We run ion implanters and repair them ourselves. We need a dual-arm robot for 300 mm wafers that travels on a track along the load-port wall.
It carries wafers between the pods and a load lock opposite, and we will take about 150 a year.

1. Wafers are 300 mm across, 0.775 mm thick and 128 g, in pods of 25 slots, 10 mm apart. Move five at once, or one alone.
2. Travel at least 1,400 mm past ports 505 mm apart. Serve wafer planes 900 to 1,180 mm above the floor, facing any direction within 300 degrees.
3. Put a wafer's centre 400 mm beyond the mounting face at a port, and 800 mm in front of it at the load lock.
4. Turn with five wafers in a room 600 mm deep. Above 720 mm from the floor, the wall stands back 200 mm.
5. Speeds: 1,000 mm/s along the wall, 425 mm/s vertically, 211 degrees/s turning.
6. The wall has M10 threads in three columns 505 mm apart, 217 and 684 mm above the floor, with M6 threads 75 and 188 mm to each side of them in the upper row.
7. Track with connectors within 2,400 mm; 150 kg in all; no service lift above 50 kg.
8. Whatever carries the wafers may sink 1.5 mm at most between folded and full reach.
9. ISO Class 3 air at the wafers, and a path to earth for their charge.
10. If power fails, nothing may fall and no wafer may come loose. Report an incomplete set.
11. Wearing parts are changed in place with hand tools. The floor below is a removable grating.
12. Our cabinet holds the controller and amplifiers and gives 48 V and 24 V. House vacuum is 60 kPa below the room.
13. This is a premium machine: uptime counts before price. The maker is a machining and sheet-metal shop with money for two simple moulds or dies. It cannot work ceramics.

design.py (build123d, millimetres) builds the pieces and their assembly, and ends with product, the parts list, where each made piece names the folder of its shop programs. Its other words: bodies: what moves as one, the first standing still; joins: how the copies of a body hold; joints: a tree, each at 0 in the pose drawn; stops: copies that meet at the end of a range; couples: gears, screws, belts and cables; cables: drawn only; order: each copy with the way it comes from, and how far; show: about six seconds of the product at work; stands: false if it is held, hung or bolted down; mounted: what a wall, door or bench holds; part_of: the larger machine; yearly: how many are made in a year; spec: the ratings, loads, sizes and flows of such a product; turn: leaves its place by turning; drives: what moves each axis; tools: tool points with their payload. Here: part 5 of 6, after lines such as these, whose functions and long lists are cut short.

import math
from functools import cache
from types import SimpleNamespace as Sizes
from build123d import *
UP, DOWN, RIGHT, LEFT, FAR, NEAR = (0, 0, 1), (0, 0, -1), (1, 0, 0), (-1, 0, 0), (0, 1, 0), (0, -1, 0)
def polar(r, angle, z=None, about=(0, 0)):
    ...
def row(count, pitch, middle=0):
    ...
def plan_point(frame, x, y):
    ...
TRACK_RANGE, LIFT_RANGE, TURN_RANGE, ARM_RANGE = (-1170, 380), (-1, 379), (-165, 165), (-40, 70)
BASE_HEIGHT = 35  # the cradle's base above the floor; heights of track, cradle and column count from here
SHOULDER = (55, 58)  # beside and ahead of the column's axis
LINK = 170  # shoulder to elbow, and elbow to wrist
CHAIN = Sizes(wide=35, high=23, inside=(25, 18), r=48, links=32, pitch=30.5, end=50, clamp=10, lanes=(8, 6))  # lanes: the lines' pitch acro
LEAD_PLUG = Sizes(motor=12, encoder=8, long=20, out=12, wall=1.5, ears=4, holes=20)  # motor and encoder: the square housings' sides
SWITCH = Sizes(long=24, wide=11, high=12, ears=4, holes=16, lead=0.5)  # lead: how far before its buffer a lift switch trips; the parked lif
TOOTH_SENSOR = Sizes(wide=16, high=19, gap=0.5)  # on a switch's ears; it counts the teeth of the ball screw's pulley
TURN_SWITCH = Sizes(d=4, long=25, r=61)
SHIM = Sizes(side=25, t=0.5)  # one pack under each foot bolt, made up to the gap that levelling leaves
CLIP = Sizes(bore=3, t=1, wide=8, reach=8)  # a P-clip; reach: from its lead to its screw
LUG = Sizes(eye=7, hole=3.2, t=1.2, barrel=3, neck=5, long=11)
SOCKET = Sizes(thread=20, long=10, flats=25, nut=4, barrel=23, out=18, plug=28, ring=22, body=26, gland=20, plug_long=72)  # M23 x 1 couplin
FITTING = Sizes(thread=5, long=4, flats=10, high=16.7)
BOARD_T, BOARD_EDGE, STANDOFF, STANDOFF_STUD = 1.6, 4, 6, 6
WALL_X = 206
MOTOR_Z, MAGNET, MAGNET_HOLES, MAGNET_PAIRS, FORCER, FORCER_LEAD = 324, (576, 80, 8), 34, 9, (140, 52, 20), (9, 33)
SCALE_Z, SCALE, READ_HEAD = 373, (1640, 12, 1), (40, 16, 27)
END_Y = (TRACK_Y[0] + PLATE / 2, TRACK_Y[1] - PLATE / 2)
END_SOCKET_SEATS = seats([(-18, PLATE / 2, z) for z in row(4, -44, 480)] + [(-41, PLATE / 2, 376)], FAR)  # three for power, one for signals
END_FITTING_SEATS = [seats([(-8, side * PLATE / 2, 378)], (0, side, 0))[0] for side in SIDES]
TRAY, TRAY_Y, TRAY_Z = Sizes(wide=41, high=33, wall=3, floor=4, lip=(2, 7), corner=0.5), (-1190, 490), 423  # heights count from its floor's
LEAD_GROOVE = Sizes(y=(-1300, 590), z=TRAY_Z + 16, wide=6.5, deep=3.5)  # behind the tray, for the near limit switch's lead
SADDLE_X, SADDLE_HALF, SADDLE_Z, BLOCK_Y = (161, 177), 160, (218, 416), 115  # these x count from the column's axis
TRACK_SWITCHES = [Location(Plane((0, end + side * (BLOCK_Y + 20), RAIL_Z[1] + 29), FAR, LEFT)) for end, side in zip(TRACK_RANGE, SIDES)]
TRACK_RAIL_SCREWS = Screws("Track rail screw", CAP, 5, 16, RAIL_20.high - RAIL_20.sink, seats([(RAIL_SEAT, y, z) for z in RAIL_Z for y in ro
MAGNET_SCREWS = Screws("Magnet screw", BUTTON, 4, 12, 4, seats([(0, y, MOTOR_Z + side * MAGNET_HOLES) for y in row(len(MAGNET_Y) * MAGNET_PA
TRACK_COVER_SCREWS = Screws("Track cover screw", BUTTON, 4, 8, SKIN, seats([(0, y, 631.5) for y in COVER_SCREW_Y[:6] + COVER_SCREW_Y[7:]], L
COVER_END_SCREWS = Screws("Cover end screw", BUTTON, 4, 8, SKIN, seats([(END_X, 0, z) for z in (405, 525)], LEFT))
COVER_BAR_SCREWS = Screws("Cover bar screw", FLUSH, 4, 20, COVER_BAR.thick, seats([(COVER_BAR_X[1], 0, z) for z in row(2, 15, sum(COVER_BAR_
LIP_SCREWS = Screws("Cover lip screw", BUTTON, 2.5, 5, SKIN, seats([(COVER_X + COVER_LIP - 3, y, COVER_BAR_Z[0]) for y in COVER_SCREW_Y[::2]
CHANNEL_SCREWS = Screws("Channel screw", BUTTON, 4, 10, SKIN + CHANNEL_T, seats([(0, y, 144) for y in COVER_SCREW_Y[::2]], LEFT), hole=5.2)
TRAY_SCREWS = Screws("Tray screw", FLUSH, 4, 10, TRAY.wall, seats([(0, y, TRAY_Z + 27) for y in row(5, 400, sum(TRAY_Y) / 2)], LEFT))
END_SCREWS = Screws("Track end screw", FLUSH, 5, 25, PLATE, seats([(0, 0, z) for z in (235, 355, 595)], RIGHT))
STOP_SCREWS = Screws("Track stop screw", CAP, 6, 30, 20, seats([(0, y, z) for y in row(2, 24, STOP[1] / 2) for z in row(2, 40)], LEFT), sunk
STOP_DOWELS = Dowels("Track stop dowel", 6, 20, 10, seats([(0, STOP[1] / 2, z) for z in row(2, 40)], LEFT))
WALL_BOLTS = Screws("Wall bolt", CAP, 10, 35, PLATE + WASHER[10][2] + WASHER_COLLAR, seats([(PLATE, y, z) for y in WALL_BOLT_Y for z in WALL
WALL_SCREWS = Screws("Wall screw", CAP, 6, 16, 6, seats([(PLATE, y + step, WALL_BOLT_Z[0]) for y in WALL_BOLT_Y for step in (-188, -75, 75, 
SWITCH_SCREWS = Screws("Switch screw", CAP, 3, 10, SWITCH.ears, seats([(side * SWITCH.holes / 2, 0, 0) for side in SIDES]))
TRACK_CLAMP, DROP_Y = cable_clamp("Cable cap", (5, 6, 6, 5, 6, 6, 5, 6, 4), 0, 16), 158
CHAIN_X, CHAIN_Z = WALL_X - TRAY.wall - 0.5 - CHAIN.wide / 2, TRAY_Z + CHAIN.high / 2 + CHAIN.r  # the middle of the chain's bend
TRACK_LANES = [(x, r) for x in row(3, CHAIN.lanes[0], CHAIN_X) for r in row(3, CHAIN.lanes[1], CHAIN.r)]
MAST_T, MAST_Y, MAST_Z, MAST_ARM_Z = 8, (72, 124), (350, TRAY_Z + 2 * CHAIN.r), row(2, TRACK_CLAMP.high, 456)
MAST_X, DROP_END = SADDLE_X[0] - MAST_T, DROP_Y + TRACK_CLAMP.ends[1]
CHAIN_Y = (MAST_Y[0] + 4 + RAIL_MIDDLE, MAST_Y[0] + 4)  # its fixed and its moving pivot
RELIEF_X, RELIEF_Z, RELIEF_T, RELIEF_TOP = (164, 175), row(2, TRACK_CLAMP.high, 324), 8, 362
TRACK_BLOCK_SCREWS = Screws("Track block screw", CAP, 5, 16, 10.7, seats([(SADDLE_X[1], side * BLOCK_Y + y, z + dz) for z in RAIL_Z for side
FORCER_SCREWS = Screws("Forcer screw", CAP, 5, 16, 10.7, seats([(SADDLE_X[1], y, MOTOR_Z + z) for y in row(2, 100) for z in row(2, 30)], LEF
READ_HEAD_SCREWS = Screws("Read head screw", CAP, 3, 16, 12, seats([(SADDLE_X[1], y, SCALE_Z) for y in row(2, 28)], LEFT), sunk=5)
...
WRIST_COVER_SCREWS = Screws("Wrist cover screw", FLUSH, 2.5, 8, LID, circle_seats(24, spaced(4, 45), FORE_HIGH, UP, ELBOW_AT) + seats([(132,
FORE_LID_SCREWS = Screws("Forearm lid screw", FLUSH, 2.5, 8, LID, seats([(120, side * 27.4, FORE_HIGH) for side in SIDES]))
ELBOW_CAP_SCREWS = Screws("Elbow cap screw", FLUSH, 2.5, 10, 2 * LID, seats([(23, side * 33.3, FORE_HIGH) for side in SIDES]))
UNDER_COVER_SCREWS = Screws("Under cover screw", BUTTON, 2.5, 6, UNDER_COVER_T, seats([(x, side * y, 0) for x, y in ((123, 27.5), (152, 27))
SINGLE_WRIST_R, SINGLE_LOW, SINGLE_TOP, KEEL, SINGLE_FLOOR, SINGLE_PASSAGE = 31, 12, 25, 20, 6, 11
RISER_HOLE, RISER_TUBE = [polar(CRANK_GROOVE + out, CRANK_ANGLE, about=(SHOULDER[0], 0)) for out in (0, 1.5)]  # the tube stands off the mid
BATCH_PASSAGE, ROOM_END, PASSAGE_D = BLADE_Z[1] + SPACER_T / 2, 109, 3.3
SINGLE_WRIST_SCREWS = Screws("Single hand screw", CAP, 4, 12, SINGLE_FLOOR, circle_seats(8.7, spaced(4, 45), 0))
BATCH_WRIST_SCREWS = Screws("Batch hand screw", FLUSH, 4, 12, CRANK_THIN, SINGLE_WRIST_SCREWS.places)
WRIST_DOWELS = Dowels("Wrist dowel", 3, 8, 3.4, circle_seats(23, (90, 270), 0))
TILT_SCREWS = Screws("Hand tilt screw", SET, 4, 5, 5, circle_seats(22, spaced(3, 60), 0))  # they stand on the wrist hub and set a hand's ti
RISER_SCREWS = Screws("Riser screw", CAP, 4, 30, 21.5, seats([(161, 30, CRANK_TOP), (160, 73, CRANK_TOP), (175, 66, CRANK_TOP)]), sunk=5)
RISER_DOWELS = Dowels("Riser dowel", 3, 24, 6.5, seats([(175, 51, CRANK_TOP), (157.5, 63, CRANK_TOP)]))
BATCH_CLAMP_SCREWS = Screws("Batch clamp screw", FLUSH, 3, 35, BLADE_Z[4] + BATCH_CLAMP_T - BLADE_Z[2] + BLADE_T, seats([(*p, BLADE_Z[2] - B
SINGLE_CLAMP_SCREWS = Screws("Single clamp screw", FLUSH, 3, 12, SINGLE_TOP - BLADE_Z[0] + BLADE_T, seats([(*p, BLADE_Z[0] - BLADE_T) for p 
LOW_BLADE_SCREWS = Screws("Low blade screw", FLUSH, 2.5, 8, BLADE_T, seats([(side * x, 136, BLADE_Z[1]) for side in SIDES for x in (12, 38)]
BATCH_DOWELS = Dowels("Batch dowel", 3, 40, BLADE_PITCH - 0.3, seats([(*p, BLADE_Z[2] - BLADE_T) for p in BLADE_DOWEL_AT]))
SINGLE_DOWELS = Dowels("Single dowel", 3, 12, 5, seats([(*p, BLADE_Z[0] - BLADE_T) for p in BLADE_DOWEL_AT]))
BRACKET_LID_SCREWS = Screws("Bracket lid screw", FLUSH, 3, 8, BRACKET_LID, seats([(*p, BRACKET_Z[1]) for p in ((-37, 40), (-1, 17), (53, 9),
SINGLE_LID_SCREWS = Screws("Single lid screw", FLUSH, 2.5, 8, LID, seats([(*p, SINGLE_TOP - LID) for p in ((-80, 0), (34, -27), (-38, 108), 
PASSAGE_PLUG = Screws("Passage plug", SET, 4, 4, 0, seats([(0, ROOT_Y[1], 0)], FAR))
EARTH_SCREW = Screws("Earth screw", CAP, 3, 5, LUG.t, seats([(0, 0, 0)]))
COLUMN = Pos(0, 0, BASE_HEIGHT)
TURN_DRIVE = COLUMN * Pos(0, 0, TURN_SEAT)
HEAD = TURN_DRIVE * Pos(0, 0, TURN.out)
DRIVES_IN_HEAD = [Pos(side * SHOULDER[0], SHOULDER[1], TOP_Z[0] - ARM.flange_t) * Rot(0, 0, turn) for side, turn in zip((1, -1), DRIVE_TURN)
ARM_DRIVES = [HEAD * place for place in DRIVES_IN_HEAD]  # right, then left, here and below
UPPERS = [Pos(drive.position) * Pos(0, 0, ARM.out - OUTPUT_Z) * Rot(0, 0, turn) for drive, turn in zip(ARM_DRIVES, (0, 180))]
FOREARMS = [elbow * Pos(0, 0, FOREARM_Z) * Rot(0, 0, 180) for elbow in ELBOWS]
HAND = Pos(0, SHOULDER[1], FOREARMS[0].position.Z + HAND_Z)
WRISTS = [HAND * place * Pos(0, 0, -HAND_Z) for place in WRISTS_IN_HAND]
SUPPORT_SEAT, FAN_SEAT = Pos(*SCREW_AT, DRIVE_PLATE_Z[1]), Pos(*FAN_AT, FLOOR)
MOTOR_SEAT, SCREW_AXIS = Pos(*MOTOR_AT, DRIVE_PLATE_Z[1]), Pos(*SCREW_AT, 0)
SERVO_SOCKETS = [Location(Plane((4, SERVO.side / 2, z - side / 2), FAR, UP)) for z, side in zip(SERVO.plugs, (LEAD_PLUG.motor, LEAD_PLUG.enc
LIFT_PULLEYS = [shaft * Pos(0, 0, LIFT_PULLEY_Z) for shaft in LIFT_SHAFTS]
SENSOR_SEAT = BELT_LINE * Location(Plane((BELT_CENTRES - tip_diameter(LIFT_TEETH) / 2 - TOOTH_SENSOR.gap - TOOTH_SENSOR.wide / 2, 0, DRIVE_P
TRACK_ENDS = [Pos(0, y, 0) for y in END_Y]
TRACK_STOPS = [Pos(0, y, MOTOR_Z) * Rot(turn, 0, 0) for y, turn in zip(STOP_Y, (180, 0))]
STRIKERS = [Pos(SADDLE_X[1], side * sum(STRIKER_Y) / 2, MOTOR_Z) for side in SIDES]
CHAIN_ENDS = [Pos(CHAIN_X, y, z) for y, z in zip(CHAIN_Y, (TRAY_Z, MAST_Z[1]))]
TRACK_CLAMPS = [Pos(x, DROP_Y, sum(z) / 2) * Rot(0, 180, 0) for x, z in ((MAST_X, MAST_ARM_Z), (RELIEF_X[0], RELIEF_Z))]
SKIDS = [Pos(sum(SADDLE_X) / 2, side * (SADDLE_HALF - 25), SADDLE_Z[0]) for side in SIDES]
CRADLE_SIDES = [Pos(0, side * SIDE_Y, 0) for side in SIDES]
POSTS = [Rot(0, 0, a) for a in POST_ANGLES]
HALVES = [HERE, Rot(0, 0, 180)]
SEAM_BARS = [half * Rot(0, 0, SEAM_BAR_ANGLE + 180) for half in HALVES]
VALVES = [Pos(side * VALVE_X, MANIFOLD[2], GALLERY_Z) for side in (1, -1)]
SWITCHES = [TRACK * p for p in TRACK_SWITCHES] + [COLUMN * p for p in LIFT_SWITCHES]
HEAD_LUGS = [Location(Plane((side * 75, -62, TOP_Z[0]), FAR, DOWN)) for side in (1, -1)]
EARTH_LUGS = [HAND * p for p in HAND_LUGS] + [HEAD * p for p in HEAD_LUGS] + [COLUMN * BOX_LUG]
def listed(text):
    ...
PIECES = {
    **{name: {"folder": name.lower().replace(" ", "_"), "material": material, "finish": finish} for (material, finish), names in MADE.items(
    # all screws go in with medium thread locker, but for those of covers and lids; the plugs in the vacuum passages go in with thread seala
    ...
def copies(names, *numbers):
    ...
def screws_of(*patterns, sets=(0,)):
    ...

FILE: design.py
def blade_parts(k):
    """Blade k, counted from 0 at the bottom: the blade, its strip and its pads."""
    return [f"Blade-{k + 1}", "Blind strip-1" if k == 1 else f"Channel strip-{max(k, 1)}", *copies("Wafer pad", *range(3 * k + 1, 3 * k + 4))]


def rotor_body(joint, s, k=0):
    return copies(f"{joint} reducer input, {joint} rotor, {joint} rotor hub, {joint} encoder ring", k + 1) + s.hub_screws.names(k)


def grommets(joint, k=0):
    return copies(f"{joint} power grommet", k + 1) + copies(f"{joint} signal grommet", *[1] if joint == "Turn" else (2 * k + 1, 2 * k + 2))


def stator_parts(joint, s, k=0):
    return copies(f"{joint} housing, {joint} reducer case, {joint} stator, {joint} windings, {joint} encoder reader, {joint} end cap", k + 1) + grommets(joint, k) + screws_of(s.cap_screws, s.reader_screws, sets=(k,))


ARMS, BOTH = ("right", "left"), (0, 1)
LEAD_CLIPS = copies("Lead clip", *range(1, len(CLIP_Z) + 1))
SADDLE_PARTS = (copies("Saddle, Forcer, Read head, Strain relief") + copies("Wiper, Skid, Striker", 1, 2) + copies("Track block", 1, 2, 3, 4)
                + screws_of(TRACK_BLOCK_SCREWS, FORCER_SCREWS, READ_HEAD_SCREWS, RELIEF_SCREWS, WIPER_SCREWS) + screws_of(SKID_SCREWS, STRIKER_SCREWS, sets=BOTH))
BODIES = {
    "track": ["Track plate-1"],
    "carriage": SADDLE_PARTS + copies("""Cable mast, Chain shelf, Bridge, Carriage plate, Cradle back, Hook bar, Cradle base, Foot flange, Drum, Spine, Column cap, Column cover, Front cover, Connector box, Box lid, Box hatch,
        Junction board, Fan, Drive plate, Lift motor, Lift motor plug, Lift encoder plug, Motor nut plate, Lift belt, Screw support, Brake seat, Lift brake, Top bearing outer ring, Fixed comb, Comb cap, Signal socket, Signal plug,
        Belt cover, Speed sensor""") + copies("Earth lug, Earth screw", 5)
    + copies("Cable cap, Cradle side, Column post, Lift rail, Buffer, Power socket, Power plug", 1, 2) + copies("Limit switch, Tube fitting", 3, 4) + copies("Drive spacer", 1, 2, 3) + copies("Cradle washer, Standoff, Levelling shim", 1, 2, 3, 4)
    + screws_of(MAST_SCREWS, SHELF_SCREWS, BRIDGE_SCREWS, CRADLE_BOLTS, HOOK_SCREWS, HOOK_PINS, BASE_SCREWS, FOOT_BOLTS, FOOT_DOWELS, JACK_SCREWS, DRUM_SCREWS, SPINE_SCREWS, SPINE_DOWELS, CAP_SCREWS, MAIN_COVER_SCREWS,
                FRONT_COVER_SCREWS, BOX_SCREWS, BOX_LID_SCREWS, HATCH_SCREWS, BASE_BOARD_SCREWS, FAN_SCREWS, SPACER_SCREWS, SERVO_SCREWS, SUPPORT_SCREWS, BRAKE_SCREWS, LIFT_RAIL_SCREWS, FIXED_COMB_SCREWS, LIFT_CLAMP.screws)
    + LEAD_CLIPS + CLIP_SCREWS.names()
    + screws_of(TRACK_CLAMP.screws, SIDE_SCREWS, LEG_SCREWS, POST_SCREWS, CAP_POST_SCREWS, sets=BOTH) + SWITCH_SCREWS.names(2, 3, 4) + BELT_COVER_SCREWS.names() + ["Chain end-2"] + CHAIN_SCREWS.names(1),
    "lift motor": copies("Lift motor shaft, Motor pulley, Motor key") + PULLEY_SCREWS[0].names(),
    "lift screw": copies("Ball screw, Screw pulley, Screw key, Brake key, Lift brake hub, Screw support rings, Lock nut, Top bearing inner ring") + PULLEY_SCREWS[1].names(),
    "lift": copies("Ball nut, Nut bracket, Slide plate, Comb, Encoder socket, Encoder plug, Tube foot, Lift tube, Liner, Turn stop") + ["Comb cap-2"] + copies("Motor socket, Motor plug", 3) + copies("Lift block", 1, 2, 3, 4)
    + stator_parts("Turn", TURN) + LIFT_CLAMP.screws.names(1) + LEAD_SOCKET_SCREWS.names(2, 3)
    + screws_of(COMB_SCREWS, NUT_SCREWS, BRACKET_SCREWS, LIFT_BLOCK_SCREWS, TUBE_FOOT_SCREWS, TUBE_SCREWS, TURN_FLANGE_SCREWS, TURN_STOP_SCREWS),
    "turn rotor": rotor_body("Turn", TURN),
    "head": copies("Turn reducer output, Head floor, Top plate, Manifold, Head board, Turn dog, Turn switch, Head clamp, Head clamp cap") + copies("Earth lug, Earth screw", 3, 4)
    + copies("Seam bar, Head sleeve, Vacuum valve, Motor socket, Motor plug, Shoulder post, Shoulder pulley, Post bearing inner ring", 1, 2)
    + copies("Pillar", 1, 2, 3, 4, 5) + copies("Standoff", 5, 6, 7, 8) + ["Tube fitting-5"] + stator_parts("Arm", ARM, 0) + stator_parts("Arm", ARM, 1)
    + screws_of(DOG_SCREWS, TURN_SWITCH_SCREW, HEAD_CLAMP_SCREWS, HEAD_CLAMP.screws, ARM_STOP_PINS, FLOOR_SCREWS, PILLAR_FOOT_SCREWS, PILLAR_CAPS, PILLAR_SCREWS, MANIFOLD_SCREWS, MANIFOLD_PLUG, HEAD_BOARD_SCREWS)
    + screws_of(BAR_FOOT_SCREWS, SLEEVE_RIM_SCREWS, SLEEVE_SEAM_SCREWS, VALVE_SCREWS, ARM_FLANGE_SCREWS, POST_SET_SCREWS, SHOULDER_PULLEY_SCREWS, SHOULDER_PULLEY_DOWEL, LEAD_SOCKET_SCREWS, sets=BOTH),
}
HANDS = [copies("Crank, Riser, Batch bracket, Bracket lid, Batch clamp") + ["Tube grommet-3"] + copies("Blade spacer", 1, 2) + copies("O-ring", *range(3, 10)) + [name for k in range(1, 5) for name in blade_parts(k)]
         + screws_of(BATCH_WRIST_SCREWS, RISER_SCREWS, RISER_DOWELS, BATCH_CLAMP_SCREWS, LOW_BLADE_SCREWS, BATCH_DOWELS, BRACKET_LID_SCREWS),
         copies("Single hand, Single lid, Single clamp") + copies("O-ring", 1, 2) + blade_parts(0) + screws_of(SINGLE_WRIST_SCREWS, SINGLE_CLAMP_SCREWS, SINGLE_DOWELS, SINGLE_LID_SCREWS)]


def hinge(name, on, moves, frame, axis=UP, **more):
    return {"name": name, "type": "hinge", "on": on, "moves": moves, "at": [round(v, 3) for v in frame.position], "axis": list(axis), **more}


JOINTS = [
    {"name": "track", "type": "slide", "on": "track", "moves": "carriage", "at": [WALL_X, 0, BASE_HEIGHT + MOTOR_Z], "axis": list(FAR), "range": list(TRACK_RANGE)},
    {"name": "lift", "type": "slide", "on": "carriage", "moves": "lift", "at": [0, 0, BASE_HEIGHT + SLIDE_Z[1]], "axis": list(UP), "range": list(LIFT_RANGE)},
    hinge("lift screw", "carriage", "lift screw", COLUMN * SUPPORT_SEAT),
    hinge("lift motor", "carriage", "lift motor", COLUMN * MOTOR_SEAT),
    hinge("turn", "lift", "head", HEAD, range=list(TURN_RANGE)),  # the controller's range; the switch trips 1 degree and the dog meets the turn stop 5.5 degrees beyond it
    hinge("turn rotor", "lift", "turn rotor", TURN_DRIVE),
]
COUPLES = [
    {"follows": "lift screw", "drive": "lift", "ratio": -360 / BALL_SCREW.lead, "between": ["Ball screw-1", "Ball nut-1"], "unit": True},
    {"follows": "lift motor", "drive": "lift screw", "between": ["Motor pulley-1", "Screw pulley-1"], "belt": "Lift belt-1"},
    {"follows": "turn rotor", "drive": "turn", "ratio": -TURN.ratio, "between": ["Turn reducer input-1", "Turn reducer output-1"], "unit": True},
]
DRIVES = [
    {"joint": "track", "by": ["Magnet plate-3", "Forcer-1"], "rated": 120, "peak": 300, "speed": 1000},
    {"joint": "lift", "by": ["Lift motor-1", "Lift motor shaft-1"], "rated": 360, "peak": 1000, "speed": 425, "brake": True},
    {"joint": "turn", "by": ["Turn stator-1", "Turn rotor-1"], "rated": 39, "peak": 98, "speed": 211},
]
# glue: the scale's own adhesive tape, retaining compound in round seats, and epoxy on the blades
JOINS = [["Track scale-1", "Track plate-1", "glue"], ["Liner-1", "Turn end cap-1", "glue"], ["Hose barb-1", "Batch bracket-1", "glue"], ["Hose barb-2", "Single hand-1", "glue"],
         ["Top bearing inner ring-1", "Ball screw-1", "press"]]
JOINS += [[f"{joint} {a}-{n}", f"{joint} {b}-{n}", "glue"] for joint, n in (("Turn", 1), ("Arm", 1), ("Arm", 2)) for a, b in (("stator", "housing"), ("rotor", "rotor hub"), ("encoder ring", "rotor hub"))]
JOINS += [[grommet, piece, "press"] for some, piece in ((grommets("Turn"), "Turn end cap-1"), (grommets("Arm", 0), "Arm housing-1"), (grommets("Arm", 1), "Arm housing-2")) for grommet in some]
JOINS += [[grommet, piece, "press"] for grommet, piece in zip(copies("Tube grommet", *range(1, 8)), copies("Wrist pulley", 1, 2) + ["Riser-1"] + copies("Elbow housing, Forearm", 1, 2))]
JOINS += [[part, blade, "glue"] for blade, *parts in map(blade_parts, range(5)) for part in parts]
JOINS += [[pin, piece, "press"] for dowels, piece in ((FOOT_DOWELS, "Cradle base-1"), (SPINE_DOWELS, "Foot flange-1"), (RISER_DOWELS, "Crank-1"), (HOOK_PINS, "Hook bar-1"),
                                                       (BATCH_DOWELS, "Batch bracket-1"), (SINGLE_DOWELS, "Single hand-1"), (ARM_STOP_PINS, "Top plate-1")) for pin in dowels.names()]
JOINS += [[pin, "Track plate-1", "press"] for pin in STOP_DOWELS.names(*BOTH)]
for k, (arm, way) in enumerate(zip(ARMS, (UP, DOWN))):  # a positive shoulder angle extends either arm
    n, bearings = k + 1, (2 * k + 1, 2 * k + 2)
    BODIES[f"{arm} rotor"] = rotor_body("Arm", ARM, k)
    BODIES[f"{arm} upper link"] = (copies("Arm reducer output, Upper link, Upper lid, Elbow housing, Post bearing outer ring, Upper belt, Upper tensioner, Elbow post, Elbow ring, Elbow bottom, Outer spacer, Post pulley", n)
                                   + copies("Elbow bearing outer ring", *bearings) + screws_of(OUTPUT_SCREWS, ELBOW_POST_SCREWS, HOUSING_SCREWS, HOUSING_DOWELS, ELBOW_BOTTOM_SCREWS, RING_SCREWS,
                                                                                               UPPER_LID_SCREWS, UPPER_TENSIONER_SCREWS, POST_PULLEY_SCREWS, sets=(k,)))
    BODIES[f"{arm} forearm"] = (copies("Elbow pulley, Elbow hub, Inner spacer, Forearm, Forearm lid, Elbow cap, Wrist cover, Under cover, Forearm belt, Wrist bearing outer ring", n) + copies("Elbow bearing inner ring", *bearings)
                                + copies("Tensioner, Tensioner screw", n) + screws_of(ELBOW_PULLEY_SCREWS, FOREARM_SCREWS, WRIST_COVER_SCREWS, FORE_LID_SCREWS, ELBOW_CAP_SCREWS, UNDER_COVER_SCREWS, sets=(k,)))
    BODIES[f"{arm} upper link"] += copies("Tube grommet", 3 + n)
    BODIES[f"{arm} forearm"] += copies("Tube grommet", 5 + n)
    BODIES[f"{arm} hand"] = copies("Wrist pulley, Wrist hub, Wrist bearing inner ring, Tube grommet, Hose barb, Earth lug, Earth screw", n) + screws_of(WRIST_PULLEY_SCREWS, WRIST_DOWELS, TILT_SCREWS, PASSAGE_PLUG, sets=(k,)) + HANDS[k]
    JOINTS += [hinge(f"{arm} shoulder", "head", f"{arm} upper link", UPPERS[k], way, range=list(ARM_RANGE)),  # the controller's range; the stop pin is met 5 degrees beyond it
               hinge(f"{arm} rotor", "head", f"{arm} rotor", ARM_DRIVES[k], way),
               hinge(f"{arm} elbow", f"{arm} upper link", f"{arm} forearm", FOREARMS[k], way),
               hinge(f"{arm} wrist", f"{arm} forearm", f"{arm} hand", WRISTS[k], way)]
    # each belt's first pulley stands still while its link swings round it, so the next link turns back; elbow and wrist take their ranges from the shoulder
    COUPLES += [{"follows": f"{arm} rotor", "drive": f"{arm} shoulder", "ratio": -ARM.ratio, "between": [f"Arm reducer input-{n}", f"Arm reducer output-{n}"], "unit": True},
                {"follows": f"{arm} elbow", "drive": f"{arm} shoulder", "between": [f"Elbow pulley-{n}", f"Shoulder pulley-{n}"], "ratio": -UPPER_TEETH[0] / UPPER_TEETH[1], "belt": f"Upper belt-{n}"},
                {"follows": f"{arm} wrist", "drive": f"{arm} elbow", "between": [f"Wrist pulley-{n}", f"Post pulley-{n}"], "ratio": -FORE_TEETH[0] / FORE_TEETH[1], "belt": f"Forearm belt-{n}"}]
    DRIVES += [{"joint": f"{arm} shoulder", "by": [f"Arm stator-{n}", f"Arm rotor-{n}"], "rated": 16, "peak": 34, "speed": 247}]
    JOINS += [[f"Post bearing outer ring-{n}", f"Upper link-{n}", "glue"]]
    JOINS += [[pin, f"{piece}-{n}", "press"] for dowels, piece in ((HOUSING_DOWELS, "Upper link"), (WRIST_DOWELS, "Wrist hub"), (SHOULDER_PULLEY_DOWEL, "Shoulder post")) for pin in dowels.names(k)]


# ================================================================ order of assembly
def put(names, way=None, travel=30):
    """One step; way is a direction, or the frame whose z the pieces come from."""
    step = {"put": names if isinstance(names, list) else listed(names)}
    if way is None:
        return [step]
    return [{**step, "from": [round(v, 5) + 0 for v in (Plane(way).z_dir if isinstance(way, Location) else way)], "travel": travel}]


def put_along(names, *moves):
    return [{"put": listed(names), "path": [list(move) for move in moves]}]


def group(name, *steps):
    return [{"group": name, "steps": [step for some in steps for step in some]}]


def lay_belt(name):
    return [{"put": [name], "in_place": "wound"}]


def drive_order(joint, s, k, lead_seats, extra=()):
    """Builds the groups of a joint drive; the last is named after it."""
    def part(names):
        return copies(", ".join(f"{joint} {name}" for name in listed(names)), k + 1)

    name = f"{joint.lower()} drive {k + 1}"
    return [*group(f"{name} rotor", put(part("rotor hub")), put(part("rotor"), DOWN)),
            *group(f"{name} reducer", put(part("reducer case, reducer output, reducer input")), put(f"@{name} rotor", DOWN), s.hub_screws.steps(which=k)),
            *group(f"{name} cap", put(part("end cap")), put(part("encoder reader"), UP, 10), s.reader_screws.steps(which=k), extra),
            *group(name, put(part("housing")), put(part("stator, windings"), UP, 90), put(f"@{name} reducer", UP, 95), put(part("encoder ring"), DOWN, 15), put(f"@{name} cap", DOWN, 110), s.cap_screws.steps(which=k),
                   *[put(grommet, seat, 10) for grommet, seat in zip(grommets(joint, k), lead_seats)])]


def arm_groups(k):
    arm, n, upper, fore = ARMS[k], k + 1, UPPERS[k], FOREARMS[k]
    return [
        *group(f"{arm} upper link", put(f"Upper link-{n}"), HOUSING_DOWELS.steps(upper, k), put(copies("Post bearing outer ring, Post bearing inner ring", n), UP, 50), put(f"Elbow post-{n}", UP, 50), ELBOW_POST_SCREWS.steps(upper, k)),
        *group(f"{arm} post", put(f"Shoulder post-{n}"), SHOULDER_PULLEY_DOWEL.steps(upper, k), put(f"Shoulder pulley-{n}", UP), SHOULDER_PULLEY_SCREWS.steps(upper, k)),
        *group(f"{arm} elbow", put(f"Elbow housing-{n}"), put(copies("Elbow bearing outer ring, Elbow bearing inner ring", 2 * k + 1), UP), put(copies("Inner spacer, Outer spacer", n), UP),
               put(copies("Elbow bearing outer ring, Elbow bearing inner ring", 2 * k + 2), UP), put(f"Elbow ring-{n}", UP), RING_SCREWS.steps(upper, k), put(f"Elbow hub-{n}", UP, 40),
               put(f"Elbow pulley-{n}", DOWN), ELBOW_PULLEY_SCREWS.steps(upper, k), put(f"Tube grommet-{3 + n}", DOWN)),
        *group(f"{arm} forearm", put(f"Forearm-{n}"), put(f"Tube grommet-{5 + n}", UP),
               put(copies("Wrist bearing outer ring, Wrist bearing inner ring", n), UP), put(f"Wrist cover-{n}", UP), WRIST_COVER_SCREWS.steps(fore, k), put(f"Wrist hub-{n}", UP),
               WRIST_DOWELS.steps(which=k), lay_belt(f"Forearm belt-{n}"), put(f"Wrist pulley-{n}", DOWN), WRIST_PULLEY_SCREWS.steps(which=k), put(f"Tube grommet-{n}", DOWN),
               put(f"Under cover-{n}", DOWN), UNDER_COVER_SCREWS.steps(fore, k)),
    ]


def arm_order(k):
    arm, n, upper, fore = ARMS[k], k + 1, UPPERS[k], FOREARMS[k]
    return [
        *put(f"@{arm} upper link", UP), *OUTPUT_SCREWS.steps(upper, k), *put(f"@{arm} post", UP, 160), *POST_SET_SCREWS.steps(ARM_DRIVES[k], k), *lay_belt(f"Upper belt-{n}"),
        *put(f"@{arm} elbow", UP, 75), *HOUSING_SCREWS.steps(upper, k), *put(f"Upper tensioner-{n}", UP, 40), *UPPER_TENSIONER_SCREWS.steps(which=k), *put(f"Elbow bottom-{n}", DOWN), *ELBOW_BOTTOM_SCREWS.steps(upper, k),
        *put(f"Upper lid-{n}", UP, 40), *UPPER_LID_SCREWS.steps(upper, k), *put(f"@{arm} forearm", UP), *FOREARM_SCREWS.steps(fore, k), *put(f"Post pulley-{n}", UP), *POST_PULLEY_SCREWS.steps(fore, k),
        *put(f"Tensioner-{n}", UP), *TENSIONER_SCREWS.steps(which=k), *put(f"Forearm lid-{n}", UP), *FORE_LID_SCREWS.steps(fore, k), *put(f"Elbow cap-{n}", UP), *ELBOW_CAP_SCREWS.steps(fore, k),
    ]


def each(pattern, frames, first=0):
    return [step for k, frame in enumerate(frames) for step in pattern.steps(frame, first + k)]


def saddle_away(steps):
    return [{**step, "aside": dict.fromkeys(SADDLE_PARTS, [0, -MAGNET[0], 0])} for step in steps]


def capped(name, clamp, frames, k):
    """The lines are laid in, plugs and all, and the cap is screwed down on them."""
    return put(f"{name}-{k + 1}", frames[k] * clamp.screws.places[0], 5) + clamp.screws.steps(frames[k], k)


def earthed(k):
    return put(f"Earth lug-{k + 1}", EARTH_LUGS[k], 80) + EARTH_SCREW.steps(EARTH_LUGS[k], k)


def vacuum_parts(k):
    return put_along(f"Hose barb-{k + 1}", (0, -8, 0), (0, 0, 25)) + PASSAGE_PLUG.steps(which=k)


FIRST_MAGNETS = 4 * MAGNET_PAIRS  # the screws of two plates

ORDER = [
    *put("Track plate-1"), *put(copies("Track rail", 1, 2), LEFT), *TRACK_RAIL_SCREWS.steps(), *put(copies("Magnet plate", 1, 2), LEFT), *MAGNET_SCREWS.steps(only=slice(FIRST_MAGNETS)), *put("Track scale-1", LEFT),
    *put(copies("Limit switch", 1, 2), LEFT), *each(SWITCH_SCREWS, SWITCHES[:2]), *put("Cable tray-1", LEFT, 50), *TRAY_SCREWS.steps(), *each(STOP_DOWELS, TRACK_STOPS), *put(copies("Track block", 1, 2, 3, 4), FAR, 800),
    *group("saddle", put("Saddle-1"), put("Forcer-1, Read head-1, Striker-1, Striker-2", RIGHT), FORCER_SCREWS.steps(), READ_HEAD_SCREWS.steps(), each(STRIKER_SCREWS, STRIKERS),
           put("Strain relief-1, Wiper-2", FAR), put("Wiper-1", NEAR), RELIEF_SCREWS.steps(), WIPER_SCREWS.steps(), put("Skid-1, Skid-2", DOWN), each(SKID_SCREWS, SKIDS)),
    # the saddle goes on, and comes off, where the last magnet plate is missing, so nothing pulls at it; it is rolled over the other two while that plate is fitted
    *put("@saddle", LEFT, 70), *TRACK_BLOCK_SCREWS.steps(), *saddle_away(put("Magnet plate-3", LEFT) + MAGNET_SCREWS.steps(only=slice(FIRST_MAGNETS, None))),
    *group("mast", put("Cable mast-1"), put("Chain shelf-1", RIGHT), SHELF_SCREWS.steps()), *put("@mast", LEFT, 70), *MAST_SCREWS.steps(),
    *put("Chain end-1, Chain end-2", UP, 40), *each(CHAIN_SCREWS, CHAIN_ENDS), *[step for k in BOTH for step in capped("Cable cap", TRACK_CLAMP, TRACK_CLAMPS, k)],
    *[step for k, way in enumerate((NEAR, FAR)) for step in group(f"stop {k + 1}", put(f"Track stop-{k + 1}"), put(f"Shock absorber-{k + 1}", way, 70)) + put(f"@stop {k + 1}", LEFT, 60)], *each(STOP_SCREWS, TRACK_STOPS),
    *group("socket end", put("Socket end-1"), put(copies("Power inlet", 1, 2, 3) + ["Signal inlet-1", "Scale inlet-1", "Tube fitting-2"], FAR, 15), put("Tube fitting-1", NEAR, 10)),
    *put("Track end-1", LEFT, 70), *put("@socket end", LEFT, 70), *each(END_SCREWS, TRACK_ENDS),
    *put(copies("Wall washer", *range(1, 7)), LEFT, 10), *WALL_BOLTS.steps(), *WALL_SCREWS.steps(),
    *put("Cover bar-1", LEFT), *each(COVER_BAR_SCREWS, TRACK_ENDS),
    *put("Track skirt-1", LEFT, 70), *put("Track channel-1", LEFT, 70), *CHANNEL_SCREWS.steps(), *put("Track cover-1", LEFT, 70), *put("Short track cover-1", LEFT, 70),
    *TRACK_COVER_SCREWS.steps(), *each(COVER_END_SCREWS, TRACK_ENDS), *LIP_SCREWS.steps(),
    *put("Bridge-1", LEFT), *put("Carriage plate-1", LEFT), *BRIDGE_SCREWS.steps(),
    *group("hook", put("Hook bar-1"), HOOK_PINS.steps()),
    *group("cradle", put("Cradle back-1"), put("@hook", RIGHT), HOOK_SCREWS.steps(), put("Cradle base-1", LEFT), BASE_SCREWS.steps(), put("Cradle side-1, Cradle side-2", UP, 430),
           each(SIDE_SCREWS, CRADLE_SIDES), each(LEG_SCREWS, CRADLE_SIDES), FOOT_DOWELS.steps()),
    *put_along("@cradle", (0, 0, 7), (-30, 0, 0)), *put(copies("Cradle washer", 1, 2, 3, 4), LEFT, 10), *CRADLE_BOLTS.steps(),
    *group("ball screw", put("Ball screw-1, Ball nut-1"), put("Nut bracket-1", UP, 490), NUT_SCREWS.steps(), put("Brake key-1", polar(1, LIFT_BELT_ANGLE, 0))),
    *group("lift motor", put("Lift motor-1, Lift motor shaft-1, Lift motor plug-1, Lift encoder plug-1"), put("Motor key-1", polar(1, LIFT_BELT_ANGLE, 0)), put("Motor pulley-1", DOWN), PULLEY_SCREWS[0].steps(LIFT_PULLEYS[0])),
    *group("lift drive", put("Drive plate-1"), put("Screw support-1, Screw support rings-1", UP), put("Brake seat-1", UP), SUPPORT_SCREWS.steps(), put("Lift brake-1, Lift brake hub-1", UP), BRAKE_SCREWS.steps(),
           put("@ball screw", UP, 95), put("Lock nut-1", DOWN, 40), put("Screw key-1", polar(1, LIFT_BELT_ANGLE, 0)), put("Screw pulley-1", DOWN), PULLEY_SCREWS[1].steps(LIFT_PULLEYS[1]),
           put("@lift motor", UP, 140), put("Motor nut plate-1", DOWN), SERVO_SCREWS.steps(), put("Speed sensor-1", DOWN), SWITCH_SCREWS.steps(SENSOR_SEAT, 4), lay_belt("Lift belt-1")),
    *group("spine", put("Spine-1"), put("Lift rail-1, Lift rail-2, Limit switch-3, Limit switch-4", LEFT), LIFT_RAIL_SCREWS.steps(), each(SWITCH_SCREWS, SWITCHES[2:], 2), put(LEAD_CLIPS, LEFT), CLIP_SCREWS.steps(),
           put(copies("Lift block", 1, 2, 3, 4), DOWN, 160), put("Slide plate-1", LEFT), LIFT_BLOCK_SCREWS.steps(), put("Comb-1", LEFT), COMB_SCREWS.steps(), capped("Comb cap", LIFT_CLAMP, COMBS, 1),
           put("Motor socket-3, Motor plug-3", LEFT), put("Encoder socket-1, Encoder plug-1", LEFT), each(LEAD_SOCKET_SCREWS, TURN_SOCKETS, 2)),
    *group("drum", put("Drum-1"), put("Connector box-1", polar(1, BOX_ANGLE, 0)), BOX_SCREWS.steps(), put(copies("Standoff", 1, 2, 3, 4), UP, 80), put("Junction board-1", UP, 70), BASE_BOARD_SCREWS.steps(),
           put("Power socket-1, Power socket-2, Signal socket-1, Tube fitting-4", RIGHT, 15), put_along("Tube fitting-3", (-8, 0, 0), (0, 0, 65)), earthed(4)),
    *group("column cap", put("Column cap-1"), put("Buffer-2", DOWN, 15)),
    *drive_order("Turn", TURN, 0, TURN_LEAD_SEATS, put("Liner-1", UP, 25)), *[step for k in BOTH for step in drive_order("Arm", ARM, k, [ARM_DRIVES[k] * seat for seat in ARM_LEAD_SEATS])],
    *group("turn dog", put("Turn dog-1"), put("Turn switch-1", UP), TURN_SWITCH_SCREW.steps(DOG_PLACE)),
    *group("head floor", put("Head floor-1"), put("@turn dog", UP), DOG_SCREWS.steps(), put(copies("Pillar", 1, 2, 3, 4, 5) + copies("Seam bar", 1, 2) + copies("Standoff", 5, 6, 7, 8), UP),
           PILLAR_FOOT_SCREWS.steps(), each(BAR_FOOT_SCREWS, SEAM_BARS), put("Head board-1", UP, 110), HEAD_BOARD_SCREWS.steps()),
    *group("manifold", put("Manifold-1"), MANIFOLD_PLUG.steps(), put("Tube fitting-5", LEFT, 10), put("Vacuum valve-1, Vacuum valve-2", FAR), each(VALVE_SCREWS, VALVES)),
    *group("top plate", put("Top plate-1"), ARM_STOP_PINS.steps(), put("@arm drive 1", DOWN), put("@arm drive 2", DOWN), each(ARM_FLANGE_SCREWS, ARM_DRIVES), put("@manifold", DOWN), MANIFOLD_SCREWS.steps(),
           *[put(copies("Motor socket, Motor plug", n), DOWN) for n in (1, 2)], each(LEAD_SOCKET_SCREWS, ARM_SOCKETS), earthed(2), earthed(3)),
    *arm_groups(0), *arm_groups(1),
    *[step for k in range(5) for step in group(f"blade {k + 1}", put(blade_parts(k)[:1]), put(blade_parts(k)[1:2], DOWN, 5), put(blade_parts(k)[2:], UP, 5))],
    *group("single hand", put("Single hand-1"), vacuum_parts(1), earthed(1), put(TILT_SCREWS.names(1), DOWN, 10), SINGLE_DOWELS.steps(),
           put("O-ring-1", UP), put("@blade 1", UP), put("O-ring-2", UP), put("Single clamp-1", UP), SINGLE_CLAMP_SCREWS.steps()),
    *group("batch hand", put("Batch bracket-1"), vacuum_parts(0), earthed(0), BATCH_DOWELS.steps(), put("O-ring-3", DOWN), put("@blade 2", DOWN), LOW_BLADE_SCREWS.steps(),
           *[put(name, UP, 40) for name in listed("O-ring-4, @blade 3, O-ring-5, Blade spacer-1, O-ring-6, @blade 4, O-ring-7, Blade spacer-2, O-ring-8, @blade 5, O-ring-9, Batch clamp-1")], BATCH_CLAMP_SCREWS.steps()),
    # the nut lines the ball screw up with the rails: the drive plate floats until the bracket is tight, with the carriage down; the column's cap is tightened with the carriage up
    *group("robot", put("Foot flange-1"), SPINE_DOWELS.steps(), put(JACK_SCREWS.names() + ["Buffer-1", "Fan-1"] + copies("Drive spacer", 1, 2, 3), UP), FAN_SCREWS.steps(), put("@lift drive", UP, 60),
           put("@spine", UP, 570), SPINE_SCREWS.steps(), BRACKET_SCREWS.steps(), SPACER_SCREWS.steps(), put("Tube foot-1", UP, 420), TUBE_FOOT_SCREWS.steps(), put("@drum", UP, 570), DRUM_SCREWS.steps(),
           put("Column post-1, Column post-2", UP, 570), each(POST_SCREWS, POSTS), put("Fixed comb-1", UP, 300), FIXED_COMB_SCREWS.steps(POSTS[1]), capped("Comb cap", LIFT_CLAMP, COMBS, 0),
           put("Lift tube-1", UP, 420), put("@turn drive 1", UP, 110), TUBE_SCREWS.steps(),
           TURN_FLANGE_SCREWS.steps(), put("Turn stop-1", UP), TURN_STOP_SCREWS.steps(), put("Top bearing outer ring-1, Top bearing inner ring-1", UP), put("@column cap", UP, 50), CAP_SCREWS.steps(), each(CAP_POST_SCREWS, POSTS),
           put("Column cover-1", UP, 520), MAIN_COVER_SCREWS.steps(), put("Front cover-1", LEFT), FRONT_COVER_SCREWS.steps(), put("@head floor", UP), FLOOR_SCREWS.steps(),
           put("Head clamp-1", UP), HEAD_CLAMP_SCREWS.steps(), capped("Head clamp cap", HEAD_CLAMP, [HEAD_CLAMP_SEAT], 0), put("@top plate", UP, 100), PILLAR_CAPS.steps(), PILLAR_SCREWS.steps(), arm_order(0), arm_order(1),
           put("Crank-1", UP), BATCH_WRIST_SCREWS.steps(), put(TILT_SCREWS.names(0), UP, 10), RISER_DOWELS.steps(), put("Riser-1", UP), put("Tube grommet-3", UP),
           put("@single hand", UP), SINGLE_WRIST_SCREWS.steps(), put("Single lid-1", UP), SINGLE_LID_SCREWS.steps(),
           put("@batch hand", UP), RISER_SCREWS.steps(), put("Bracket lid-1", UP, 40), BRACKET_LID_SCREWS.steps(),
           put("Head sleeve-1", polar(1, SEAM + 90, 0), 140), put("Head sleeve-2", polar(1, SEAM - 90, 0), 140), each(SLEEVE_RIM_SCREWS, HALVES), each(SLEEVE_SEAM_SCREWS, HALVES),
           put("Box lid-1", UP, 40), BOX_LID_SCREWS.steps(), put("Box hatch-1", LEFT), HATCH_SCREWS.steps(), put("Belt cover-1", DOWN), BELT_COVER_SCREWS.steps()),
    *put("@robot", UP, 700), *[step for k, angle in enumerate(FOOT_BOLT_ANGLES) for step in put(f"Levelling shim-{k + 1}", polar(1, angle, 0), SHIM.side + 1)],
    *[step for name, way in zip(FOOT_BOLTS.names(), ((0, 150, 0), (-150, 0, 0), (-150, 0, 0), (0, -150, 0))) for step in put_along(name, (0, 0, 27), way)], *put("Power plug-1, Power plug-2, Signal plug-1", RIGHT, 20),
]


# ================================================================ cables and vacuum tubes
POWER, SIGNAL, VACUUM, EARTH = "orange rubber", "black rubber", "blue plastic", "green plastic"
TRACK_LOOP_Y = (sum(CHAIN_Y) - CHAIN.links * CHAIN.pitch + math.pi * CHAIN.r) / 2
LIFT_LOOP_Z = COMB_Z[1] + LIFT_CLAMP.high / 2 + LIFT_RANGE[1] / 2
COIL = Sizes(r=40, turns=3, z=(185, 465), points=48)  # in the lift tube
ON_CURVE = 0.01  # as a corner's radius: the point lies on a smooth curve
EARTH_WIRE, HAND_TUBE, BESIDE = 1, 3, (Pos(0, 0.5, 0), Pos(0, -1.6, 0))  # the tube and the wire share the bores of an arm
UNDER_POST = (HEAD_FLOOR + 2, HEAD_FLOOR + 6)  # the heights at which they cross the head's floor to a shoulder post


def via(body, frame, *points, bend=0):
    return [(body, (frame * Pos(*p)).position, bend) for p in points]


def cable(d, finish, corners):
    """Straight runs between the corners, each rounded to its own radius or to 3.3 diameters."""
    ways = [(b[1] - a[1]).normalized() for a, b in zip(corners, corners[1:])]
    through = [(*corners[0][:2], ways[0])]
    for (body, p, bend), a, b in zip(corners[1:], ways, ways[1:]):
        leg = (bend or 3.3 * d) * math.tan(math.radians(a.get_angle(b)) / 2)
        ends = [(body, p - a * leg, a), (body, p + b * leg, b)] if leg > 0.1 else [(body, p, (a + b).normalized())]
        through += [end for end in ends if (end[1] - through[-1][1]).length > 0.01]
    through += [(*corners[-1][:2], ways[-1])]
    return {"d": d, "finish": finish, "through": [[body, [round(v, 2) for v in p], [round(v, 4) for v in way]] for body, p, way in through]}


def track_loop(x, r, beyond):
    """Round the chain's bend, from so far beyond its fixed pivot to as far beyond its moving one."""
    low, high = CHAIN_Z - r, CHAIN_Z + r
    return (via("track", COLUMN, (x, CHAIN_Y[0] + beyond, low)) + via("track", COLUMN, (x, TRACK_LOOP_Y - r, low), (x, TRACK_LOOP_Y - r, high), bend=r)
            + via("carriage", COLUMN, (x, CHAIN_Y[1] + beyond, high)))


def energy_chain():
    cheek = (CHAIN.wide - CHAIN.inside[0]) / 2
    return [cable(cheek, "black plastic", track_loop(x, r, 0)) for x in row(2, CHAIN.wide - cheek, CHAIN_X) for r in row(2, CHAIN.high - cheek, CHAIN.r)]


def track_line(lane, start):
    """From the socket end along the tray, through the chain and down through the mast's clamp."""
    (x, r), (drop_x, y) = TRACK_LANES[lane], plan_point(TRACK_CLAMPS[0], *TRACK_CLAMP.at[lane])
    lead_in = [start, (start[0], start[1] - 14, start[2]), (x if lane else start[0], TRAY_Y[1] + 70, CHAIN_Z - r + 5), (x, TRAY_Y[1] + 10, CHAIN_Z - r + 5), (x, TRAY_Y[1] - 30, CHAIN_Z - r)]
    return (via("track", COLUMN, *lead_in) + track_loop(x, r, CHAIN.end)
            + via("carriage", COLUMN, (x, y, CHAIN_Z + r), (drop_x, y, CHAIN_Z + r - x + drop_x), (drop_x, y, MAST_ARM_Z[0])))

def track_cables():
    def inlet(k, up=0):
        return tuple((Pos(WALL_X, END_Y[1] - SOCKET.long, up) * END_SOCKET_SEATS[k]).position)

    def plug(k, across):
        return tuple((Pos(SOCKET.nut + 2 + SOCKET.plug_long, across, 0) * BOX_SOCKET_SEATS[k]).position)

    tube_ends = [tuple(p.position) for p in (Pos(WALL_X, END_Y[1] - FITTING.high, 0) * END_FITTING_SEATS[0], Pos(FITTING.high, 0, 0) * BOX_FITTING_SEATS[1])]
    lines = []
    for lane, finish, start, end, behind in ((2, POWER, inlet(1, -3), plug(0, -3), 109), (3, POWER, inlet(1, 3), plug(0, 3), 109), (4, SIGNAL, inlet(3, 3), plug(2, -3), 118), (5, SIGNAL, inlet(3, -3), plug(2, 3), 118),
                                             (6, POWER, inlet(2, 3), plug(1, -3), 126), (7, POWER, inlet(2, -3), plug(1, 3), 126), (8, VACUUM, *tube_ends, 136)):
        x, y = plan_point(TRACK_CLAMPS[1], *TRACK_CLAMP.at[lane])  # through the strain relief, out through the slot and down beside the cradle to the box
        way = [(x + MAST_X - RELIEF_X[0], y, 405), (x, y, 365), (x, y, 262), (behind, y, 262), (behind, *end[1:]), end]
        lines += [cable(TRACK_CLAMP.lines[lane], finish, track_line(lane, start) + via("carriage", COLUMN, *way))]
    for lane, finish, start, way in ((0, SIGNAL, inlet(4), [(193, 70, SCALE_Z - 7), (193, 40, SCALE_Z), (193, READ_HEAD[0] / 2, SCALE_Z)]),
                                     (1, POWER, inlet(0), [(SADDLE_X[1] + FORCER_LEAD[0], FORCER[0] / 2 - 5, MOTOR_Z + FORCER_LEAD[1])])):
        (x0, y), (x, _, z) = plan_point(TRACK_CLAMPS[0], *TRACK_CLAMP.at[lane]), way[0]  # behind the saddle, between the stop's top and the upper block
        lines += [cable(TRACK_CLAMP.lines[lane], finish, track_line(lane, start) + via("carriage", COLUMN, (x0, y, z + 25), (x, y, z), *way))]
    near, far = [(Pos(WALL_X - 3, 0, SWITCH.wide / 2) * switch).position for switch in TRACK_SWITCHES]
    sunk, (x, y, z) = WALL_X + LEAD_GROOVE.deep / 2, inlet(3)
    in_groove = [(near.X, near.Y, LEAD_GROOVE.z), (sunk, near.Y + 35, LEAD_GROOVE.z), (sunk, LEAD_GROOVE.y[1] - 50, LEAD_GROOVE.z), (near.X, LEAD_GROOVE.y[1] - 20, LEAD_GROOVE.z)]
    for start, way in ((near, in_groove), (far, [(far.X, far.Y, LEAD_GROOVE.z + 6), (far.X, LEAD_GROOVE.y[1] - 20, LEAD_GROOVE.z + 6)])):
        lines += [cable(3, SIGNAL, via("track", COLUMN, start, *way, (x + 5, y - 25, z), (x + 5, y, z)))]
    return lines


def in_port(r, across, z):
    x, y = polar(across, BOX_ANGLE + 90, about=polar(r, BOX_ANGLE))
    return (x, y, z)


def from_box(source, across, up, inside=35):
    """Through the drum: from a power socket (0 or 1) by the upper port, or from the junction board or the tube fitting by the lower."""
    z = BOX_PORTS[source in BOTH] + up
    if source == "board":
        return via("carriage", COLUMN, in_port(165, across, z), in_port(inside, across, z))
    x, y, z0 = BOX_FITTING_SEATS[0].position - Vector(FITTING.high, 0, 0) if source == "fitting" else BOX_SOCKET_SEATS[source].position + Vector(-SOCKET.long, 0.7 * across, 0)
    return via("carriage", COLUMN, (x, y, z0), (x - 20, y, z0), (-105 - across, 155 + 0.7 * across, z0), in_port(152, across, z), in_port(inside, across, z))


def lift_loop(lane, source, across, up, riser, low=78):
    """Across the foot, up through the fixed comb, round the standing loop, down through the moving comb, and in to where it rises."""
    r, y = plan_point(COMBS[1], *LIFT_CLAMP.at[lane])
    start = from_box(source, across, up)
    x, _, z = start[-1][1] - COLUMN.position
    return (start + via("carriage", COLUMN, (x, -30, z), (-r, y, z), (-r, y, COMB_Z[0])) + via("carriage", COLUMN, (-r, y, LIFT_LOOP_Z + r), bend=r) + via("lift", COLUMN, (r, y, LIFT_LOOP_Z + r), bend=r)
            + via("lift", COLUMN, (r, y, COMB_Z[1]), (r, y, low), (14 - LIFT_CLAMP.at[lane][1], y, low), (*riser, low)))


def plugged(socket, side):
    """The back of a lead's plug, and the back of its socket."""
    return [tuple((socket * Pos(x, 0, side / 2)).position) for x in (LEAD_PLUG.long / 2 + LEAD_PLUG.out, -LEAD_PLUG.long / 2)]


def turn_coil(lane, riser):
    """Up the lift tube in a barrel-shaped coil, which winds and unwinds as the head turns, and through the liner to the head's clamp."""
    near, start, coil = math.hypot(*riser), math.degrees(math.atan2(riser[1], riser[0])), []
    for t in row(COIL.points + 1, 1 / COIL.points, 0.5):
        wound = t - math.sin(math.tau * t) / math.tau
        coil += [polar(near + (COIL.r - near) * math.sin(math.pi * t) ** 2, start + 360 * COIL.turns * wound, COIL.z[0] + t * (COIL.z[1] - COIL.z[0]))]
    held = plan_point(HEAD_CLAMP_SEAT, *HEAD_CLAMP.at[lane])
    return via("lift", COLUMN, *coil, bend=ON_CURVE) + via("head", HEAD, (*riser, -5), (*held, HEAD_CLAMP_Z[0] - 4), (*held, HEAD_CLAMP_Z[1] + (24, 32, 40, 58)[lane]))


def column_cables():
    board, top = HEAD_FLOOR + STANDOFF + BOARD_T, BOX_Z[0] + BOX_FLOOR + STANDOFF + BOARD_T
    x, y, z = BOX_SOCKET_SEATS[2].position
    motor, encoder = [plugged(MOTOR_SEAT * socket, side)[0] for socket, side in zip(SERVO_SOCKETS, (LEAD_PLUG.motor, LEAD_PLUG.encoder))]
    lines = [cable(6, SIGNAL, via("carriage", COLUMN, (x - SOCKET.long, y + across, z), (-18 - across, y + across, z), (-38 - across, 186 + across, z), (-112, 172 + across, z), (-112, 172 + across, top)))
             for across in (-3, 3)]
    lines += [cable(6, POWER, from_box(1, 4.2, 4.2, 104) + via("carriage", COLUMN, (motor[0], motor[1] + 6, motor[2]), motor)),
              cable(4, SIGNAL, from_box("board", 6.3, 0, 96) + via("carriage", COLUMN, (encoder[0], encoder[1] + 14, encoder[2]), encoder)),
              cable(3, SIGNAL, from_box("board", -7.3, 3.3, 95) + via("carriage", COLUMN * SCREW_AXIS, (-BRAKE.d / 2 - 10, 0, BRAKE_KEY_Z), (-BRAKE.d / 2, 0, BRAKE_KEY_Z))),
              cable(3, SIGNAL, from_box("board", 3, -5.5) + via("carriage", COLUMN, (-24, -10, 62), (-16, -35, 62), (-16, -35, FLOOR + FAN.high)))]
    lines += [cable(3, SIGNAL, from_box("board", 6.6, -4.2, 97) + via("carriage", COLUMN, in_port(97, 6.6, DRIVE_PLATE_Z[0] - 6))
                    + via("carriage", COLUMN * SENSOR_SEAT, (0, -TOOTH_SENSOR.wide / 2 - 16, 6), (0, -TOOTH_SENSOR.wide / 2, 6)))]
    (x, y, low), (_, _, high) = [switch.position + Vector(-8, -SWITCH.wide / 2, 3) for switch in LIFT_SWITCHES]
    clipped = SPINE_X[0] - CLIP.t - CLIP.bore / 2
    for port, way in (((-3, -5.5), [(x, -8, FLOOR + 2), (x, -8, low), (x, y, low)]),
                      ((-6.5, 0), [(clipped, -12.5, FLOOR + 2), (clipped, 0, low), (clipped, 0, CLIP_Z[-1] + CLIP.wide), (x, -10, high), (x, y, high)])):
        lines += [cable(3, SIGNAL, from_box("board", *port) + via("carriage", COLUMN, *[(8, way[0][1] - 12, z) for z in (60, FLOOR + 2)], *way))]
    for k, (lane, finish, port, side, end) in enumerate(((1, POWER, (0, -4.2, 4.2), LEAD_PLUG.motor, TURN.stack_z[0] - 5.5), (4, SIGNAL, ("board", 3, 5.6), LEAD_PLUG.encoder, TURN.reader_z[0]))):
        (d, r, angle), (plug, socket) = TURN_LEADS[k], plugged(TURN_SOCKETS[k], side)
        at_wall = [polar((TUBE_BORE - d) / 2 - 0.5, angle, z) for z in row(2, 150, sum(COIL.z) / 2)]  # clear of the coil
        lines += [cable(d, finish, lift_loop(lane, *port, plug[:2], 70) + via("lift", COLUMN, plug)),
                  cable(d, finish, via("lift", COLUMN, socket, (*socket[:2], SLIDE_Z[1] + FOOT_FLOOR + 4), *at_wall) + via("lift", TURN_DRIVE, polar(r, angle, TURN.end - 25), polar(r, angle, end)))]
    lines += [cable(7, SIGNAL, lift_loop(0, "board", 0, 0, (0, -6)) + turn_coil(0, (0, -6)) + via("head", HEAD, (0, HEAD_BOARD_AT[1], 60), (0, HEAD_BOARD_AT[1], board)))]
    header = (0, HEAD_BOARD_AT[1] + HEAD_PLUGS.y)
    lines += [cable(3, SIGNAL, via("head", HEAD * DOG_PLACE, (TURN_SWITCH.r, 0, TURN_SWITCH.long), (TURN_SWITCH.r, 0, 46)) + via("head", HEAD, (-8, 20, 46), (-8, -16, 46), (*header, 40), (*header, board)))]
    x, y, z = MANIFOLD_FITTING.position
    lines += [cable(4, VACUUM, lift_loop(5, "fitting", -3, 5.6, (0, 6)) + turn_coil(3, (0, 6)) + via("head", HEAD, (x - 30.5, -50, z), (x - 30.5, y, z), (x - FITTING.high, y, z)))]
    for k, (drive, valve, side) in enumerate(zip(DRIVES_IN_HEAD, VALVES, (1, -1))):
        (d, angle, z), *small = ARM_LEADS
        lead, riser, (plug, socket) = HEAD * drive, (6.5 * side, 0), plugged(ARM_SOCKETS[k], LEAD_PLUG.motor)
        beyond = (socket[0] + 20 * side, socket[1])
        lines += [cable(d, POWER, lift_loop(2 + k, k, 4 * side, -4, riser) + turn_coil(1 + k, riser) + via("head", HEAD, (riser[0], *plug[1:]), plug)),
                  cable(d, POWER, via("head", HEAD, socket, (*beyond, socket[2]), (*beyond, drive.position.Z + z)) + via("head", lead, polar(ARM.waist / 2 + 22, angle, z), polar(ARM.room / 2 - 0.5, angle, z)))]
        for d, angle, z in small:
            x, y = side * (HEAD_PLUGS.thermistor if side * angle > 0 else HEAD_PLUGS.encoder), HEAD_BOARD_AT[1] + HEAD_PLUGS.y
            lines += [cable(d, SIGNAL, via("head", lead, polar(ARM.reader[1] / 2, angle, z), polar(ARM.waist / 2 + 12, angle, z)) + via("head", HEAD, (x, y, 38), (x, y, board)))]
        (x, y, z), header = valve.position, HEAD_BOARD_AT[1] - HEAD_PLUGS.y
        lines += [cable(3, SIGNAL, via("head", HEAD, (x, y + 15, z - VALVE[2] / 2), (x, y + 15, 55), (x, header, 35), (x, header, board)))]
    return lines


def through_arm(k, beside):
    """Up the shoulder post, over each tensioner and down through the grommet between its belt's runs, and up the elbow post and the wrist hub into the hand's room."""
    arm = ARMS[k]
    dive = [(*GUIDE.upper, 38), (*GUIDE.upper, 12), polar(21, TUBE_SLOT.angle, -0.2, ELBOW_AT)]
    guided = polar(0.5, 0, about=GUIDE.fore)  # off the grommet's middle, to clear the bend above it
    hand = [(SHOULDER[0], 0, 3.9), (*RISER_TUBE, 3.9), (*RISER_TUBE, 35.5)] if k == 0 else [(-SHOULDER[0], 0, 14)]
    return (via("head", beside * UPPERS[k], (0, 0, -60)) + via(f"{arm} upper link", beside * UPPERS[k], (0, 0, 28), *dive, (LINK, 0, -0.2), (LINK, 0, 30), bend=3.3 * HAND_TUBE)
            + via(f"{arm} forearm", beside * FOREARMS[k], (0, 0, 24.7), (*guided, 24.7), (*guided, 1.8), (LINK, 0, 1.8), bend=3.3 * HAND_TUBE) + via(f"{arm} hand", beside * HAND, *hand, bend=3.3 * HAND_TUBE))


def hand_tube(k):
    """From a valve to the hand's barb."""
    side, (x, y, z), barb = (1, -1)[k], VALVES[k].position, (BATCH_PASSAGE, SINGLE_PASSAGE)[k]
    in_room = [(*p, 35.5) for p in ((125, 49), (90, 34), (0, 42))] if k == 0 else [(0, 60, 14)]
    return cable(HAND_TUBE, VACUUM, via("head", HEAD, (x, y + VALVE[1] + 4, z), (x, -48, z), (side * 38, -22, UNDER_POST[0])) + via("head", BESIDE[0] * HEAD, (side * SHOULDER[0], SHOULDER[1], UNDER_POST[0]))
                 + through_arm(k, BESIDE[0]) + via(f"{ARMS[k]} hand", HAND, *in_room, (0, 85, barb), (0, ROOM_END - 6, barb)))


def earth_wires():
    """From each hand to its lug in the head, from there to the arm motor's socket, and from the box's power sockets to its lug."""
    def to_lug(body, k, straight=6):
        return via(body, EARTH_LUGS[k], (LUG.long + straight, 0, LUG.barrel / 2), (LUG.long, 0, LUG.barrel / 2))

    lines = []
    for k, side in enumerate((1, -1)):
        (x, y, _), (x1, y1, z1) = (HEAD_LUGS[k] * Pos(LUG.long + 6, 0, 0)).position, plugged(ARM_SOCKETS[k], LEAD_PLUG.motor)[1]
        in_head = via("head", HEAD, (x, y, UNDER_POST[1]), (side * 44, -10, UNDER_POST[1])) + via("head", BESIDE[1] * HEAD, (side * SHOULDER[0], SHOULDER[1], UNDER_POST[1]), bend=6)
        lines += [cable(EARTH_WIRE, EARTH, to_lug("head", 2 + k)[::-1] + in_head + through_arm(k, BESIDE[1]) + to_lug(f"{ARMS[k]} hand", k)),
                  cable(EARTH_WIRE, EARTH, via("head", HEAD, (x1, y1 - 4, z1), (x, y1 - 4, z1)) + to_lug("head", 2 + k, 3)),
                  cable(2, EARTH, via("carriage", COLUMN * Pos(0, 0, -6) * BOX_SOCKET_SEATS[k], (0, 0, -SOCKET.long), (0, 0, -SOCKET.long - 10)) + to_lug("carriage", 4, 10))]
    return lines


product = {
    "name": "Dual-arm 300 mm wafer robot on a wall track",
    "yearly": 150,
    "part_of": "front end module of an ion implanter",
    "pieces": PIECES,
    "bodies": BODIES,
    "joins": JOINS,
    "joints": JOINTS,
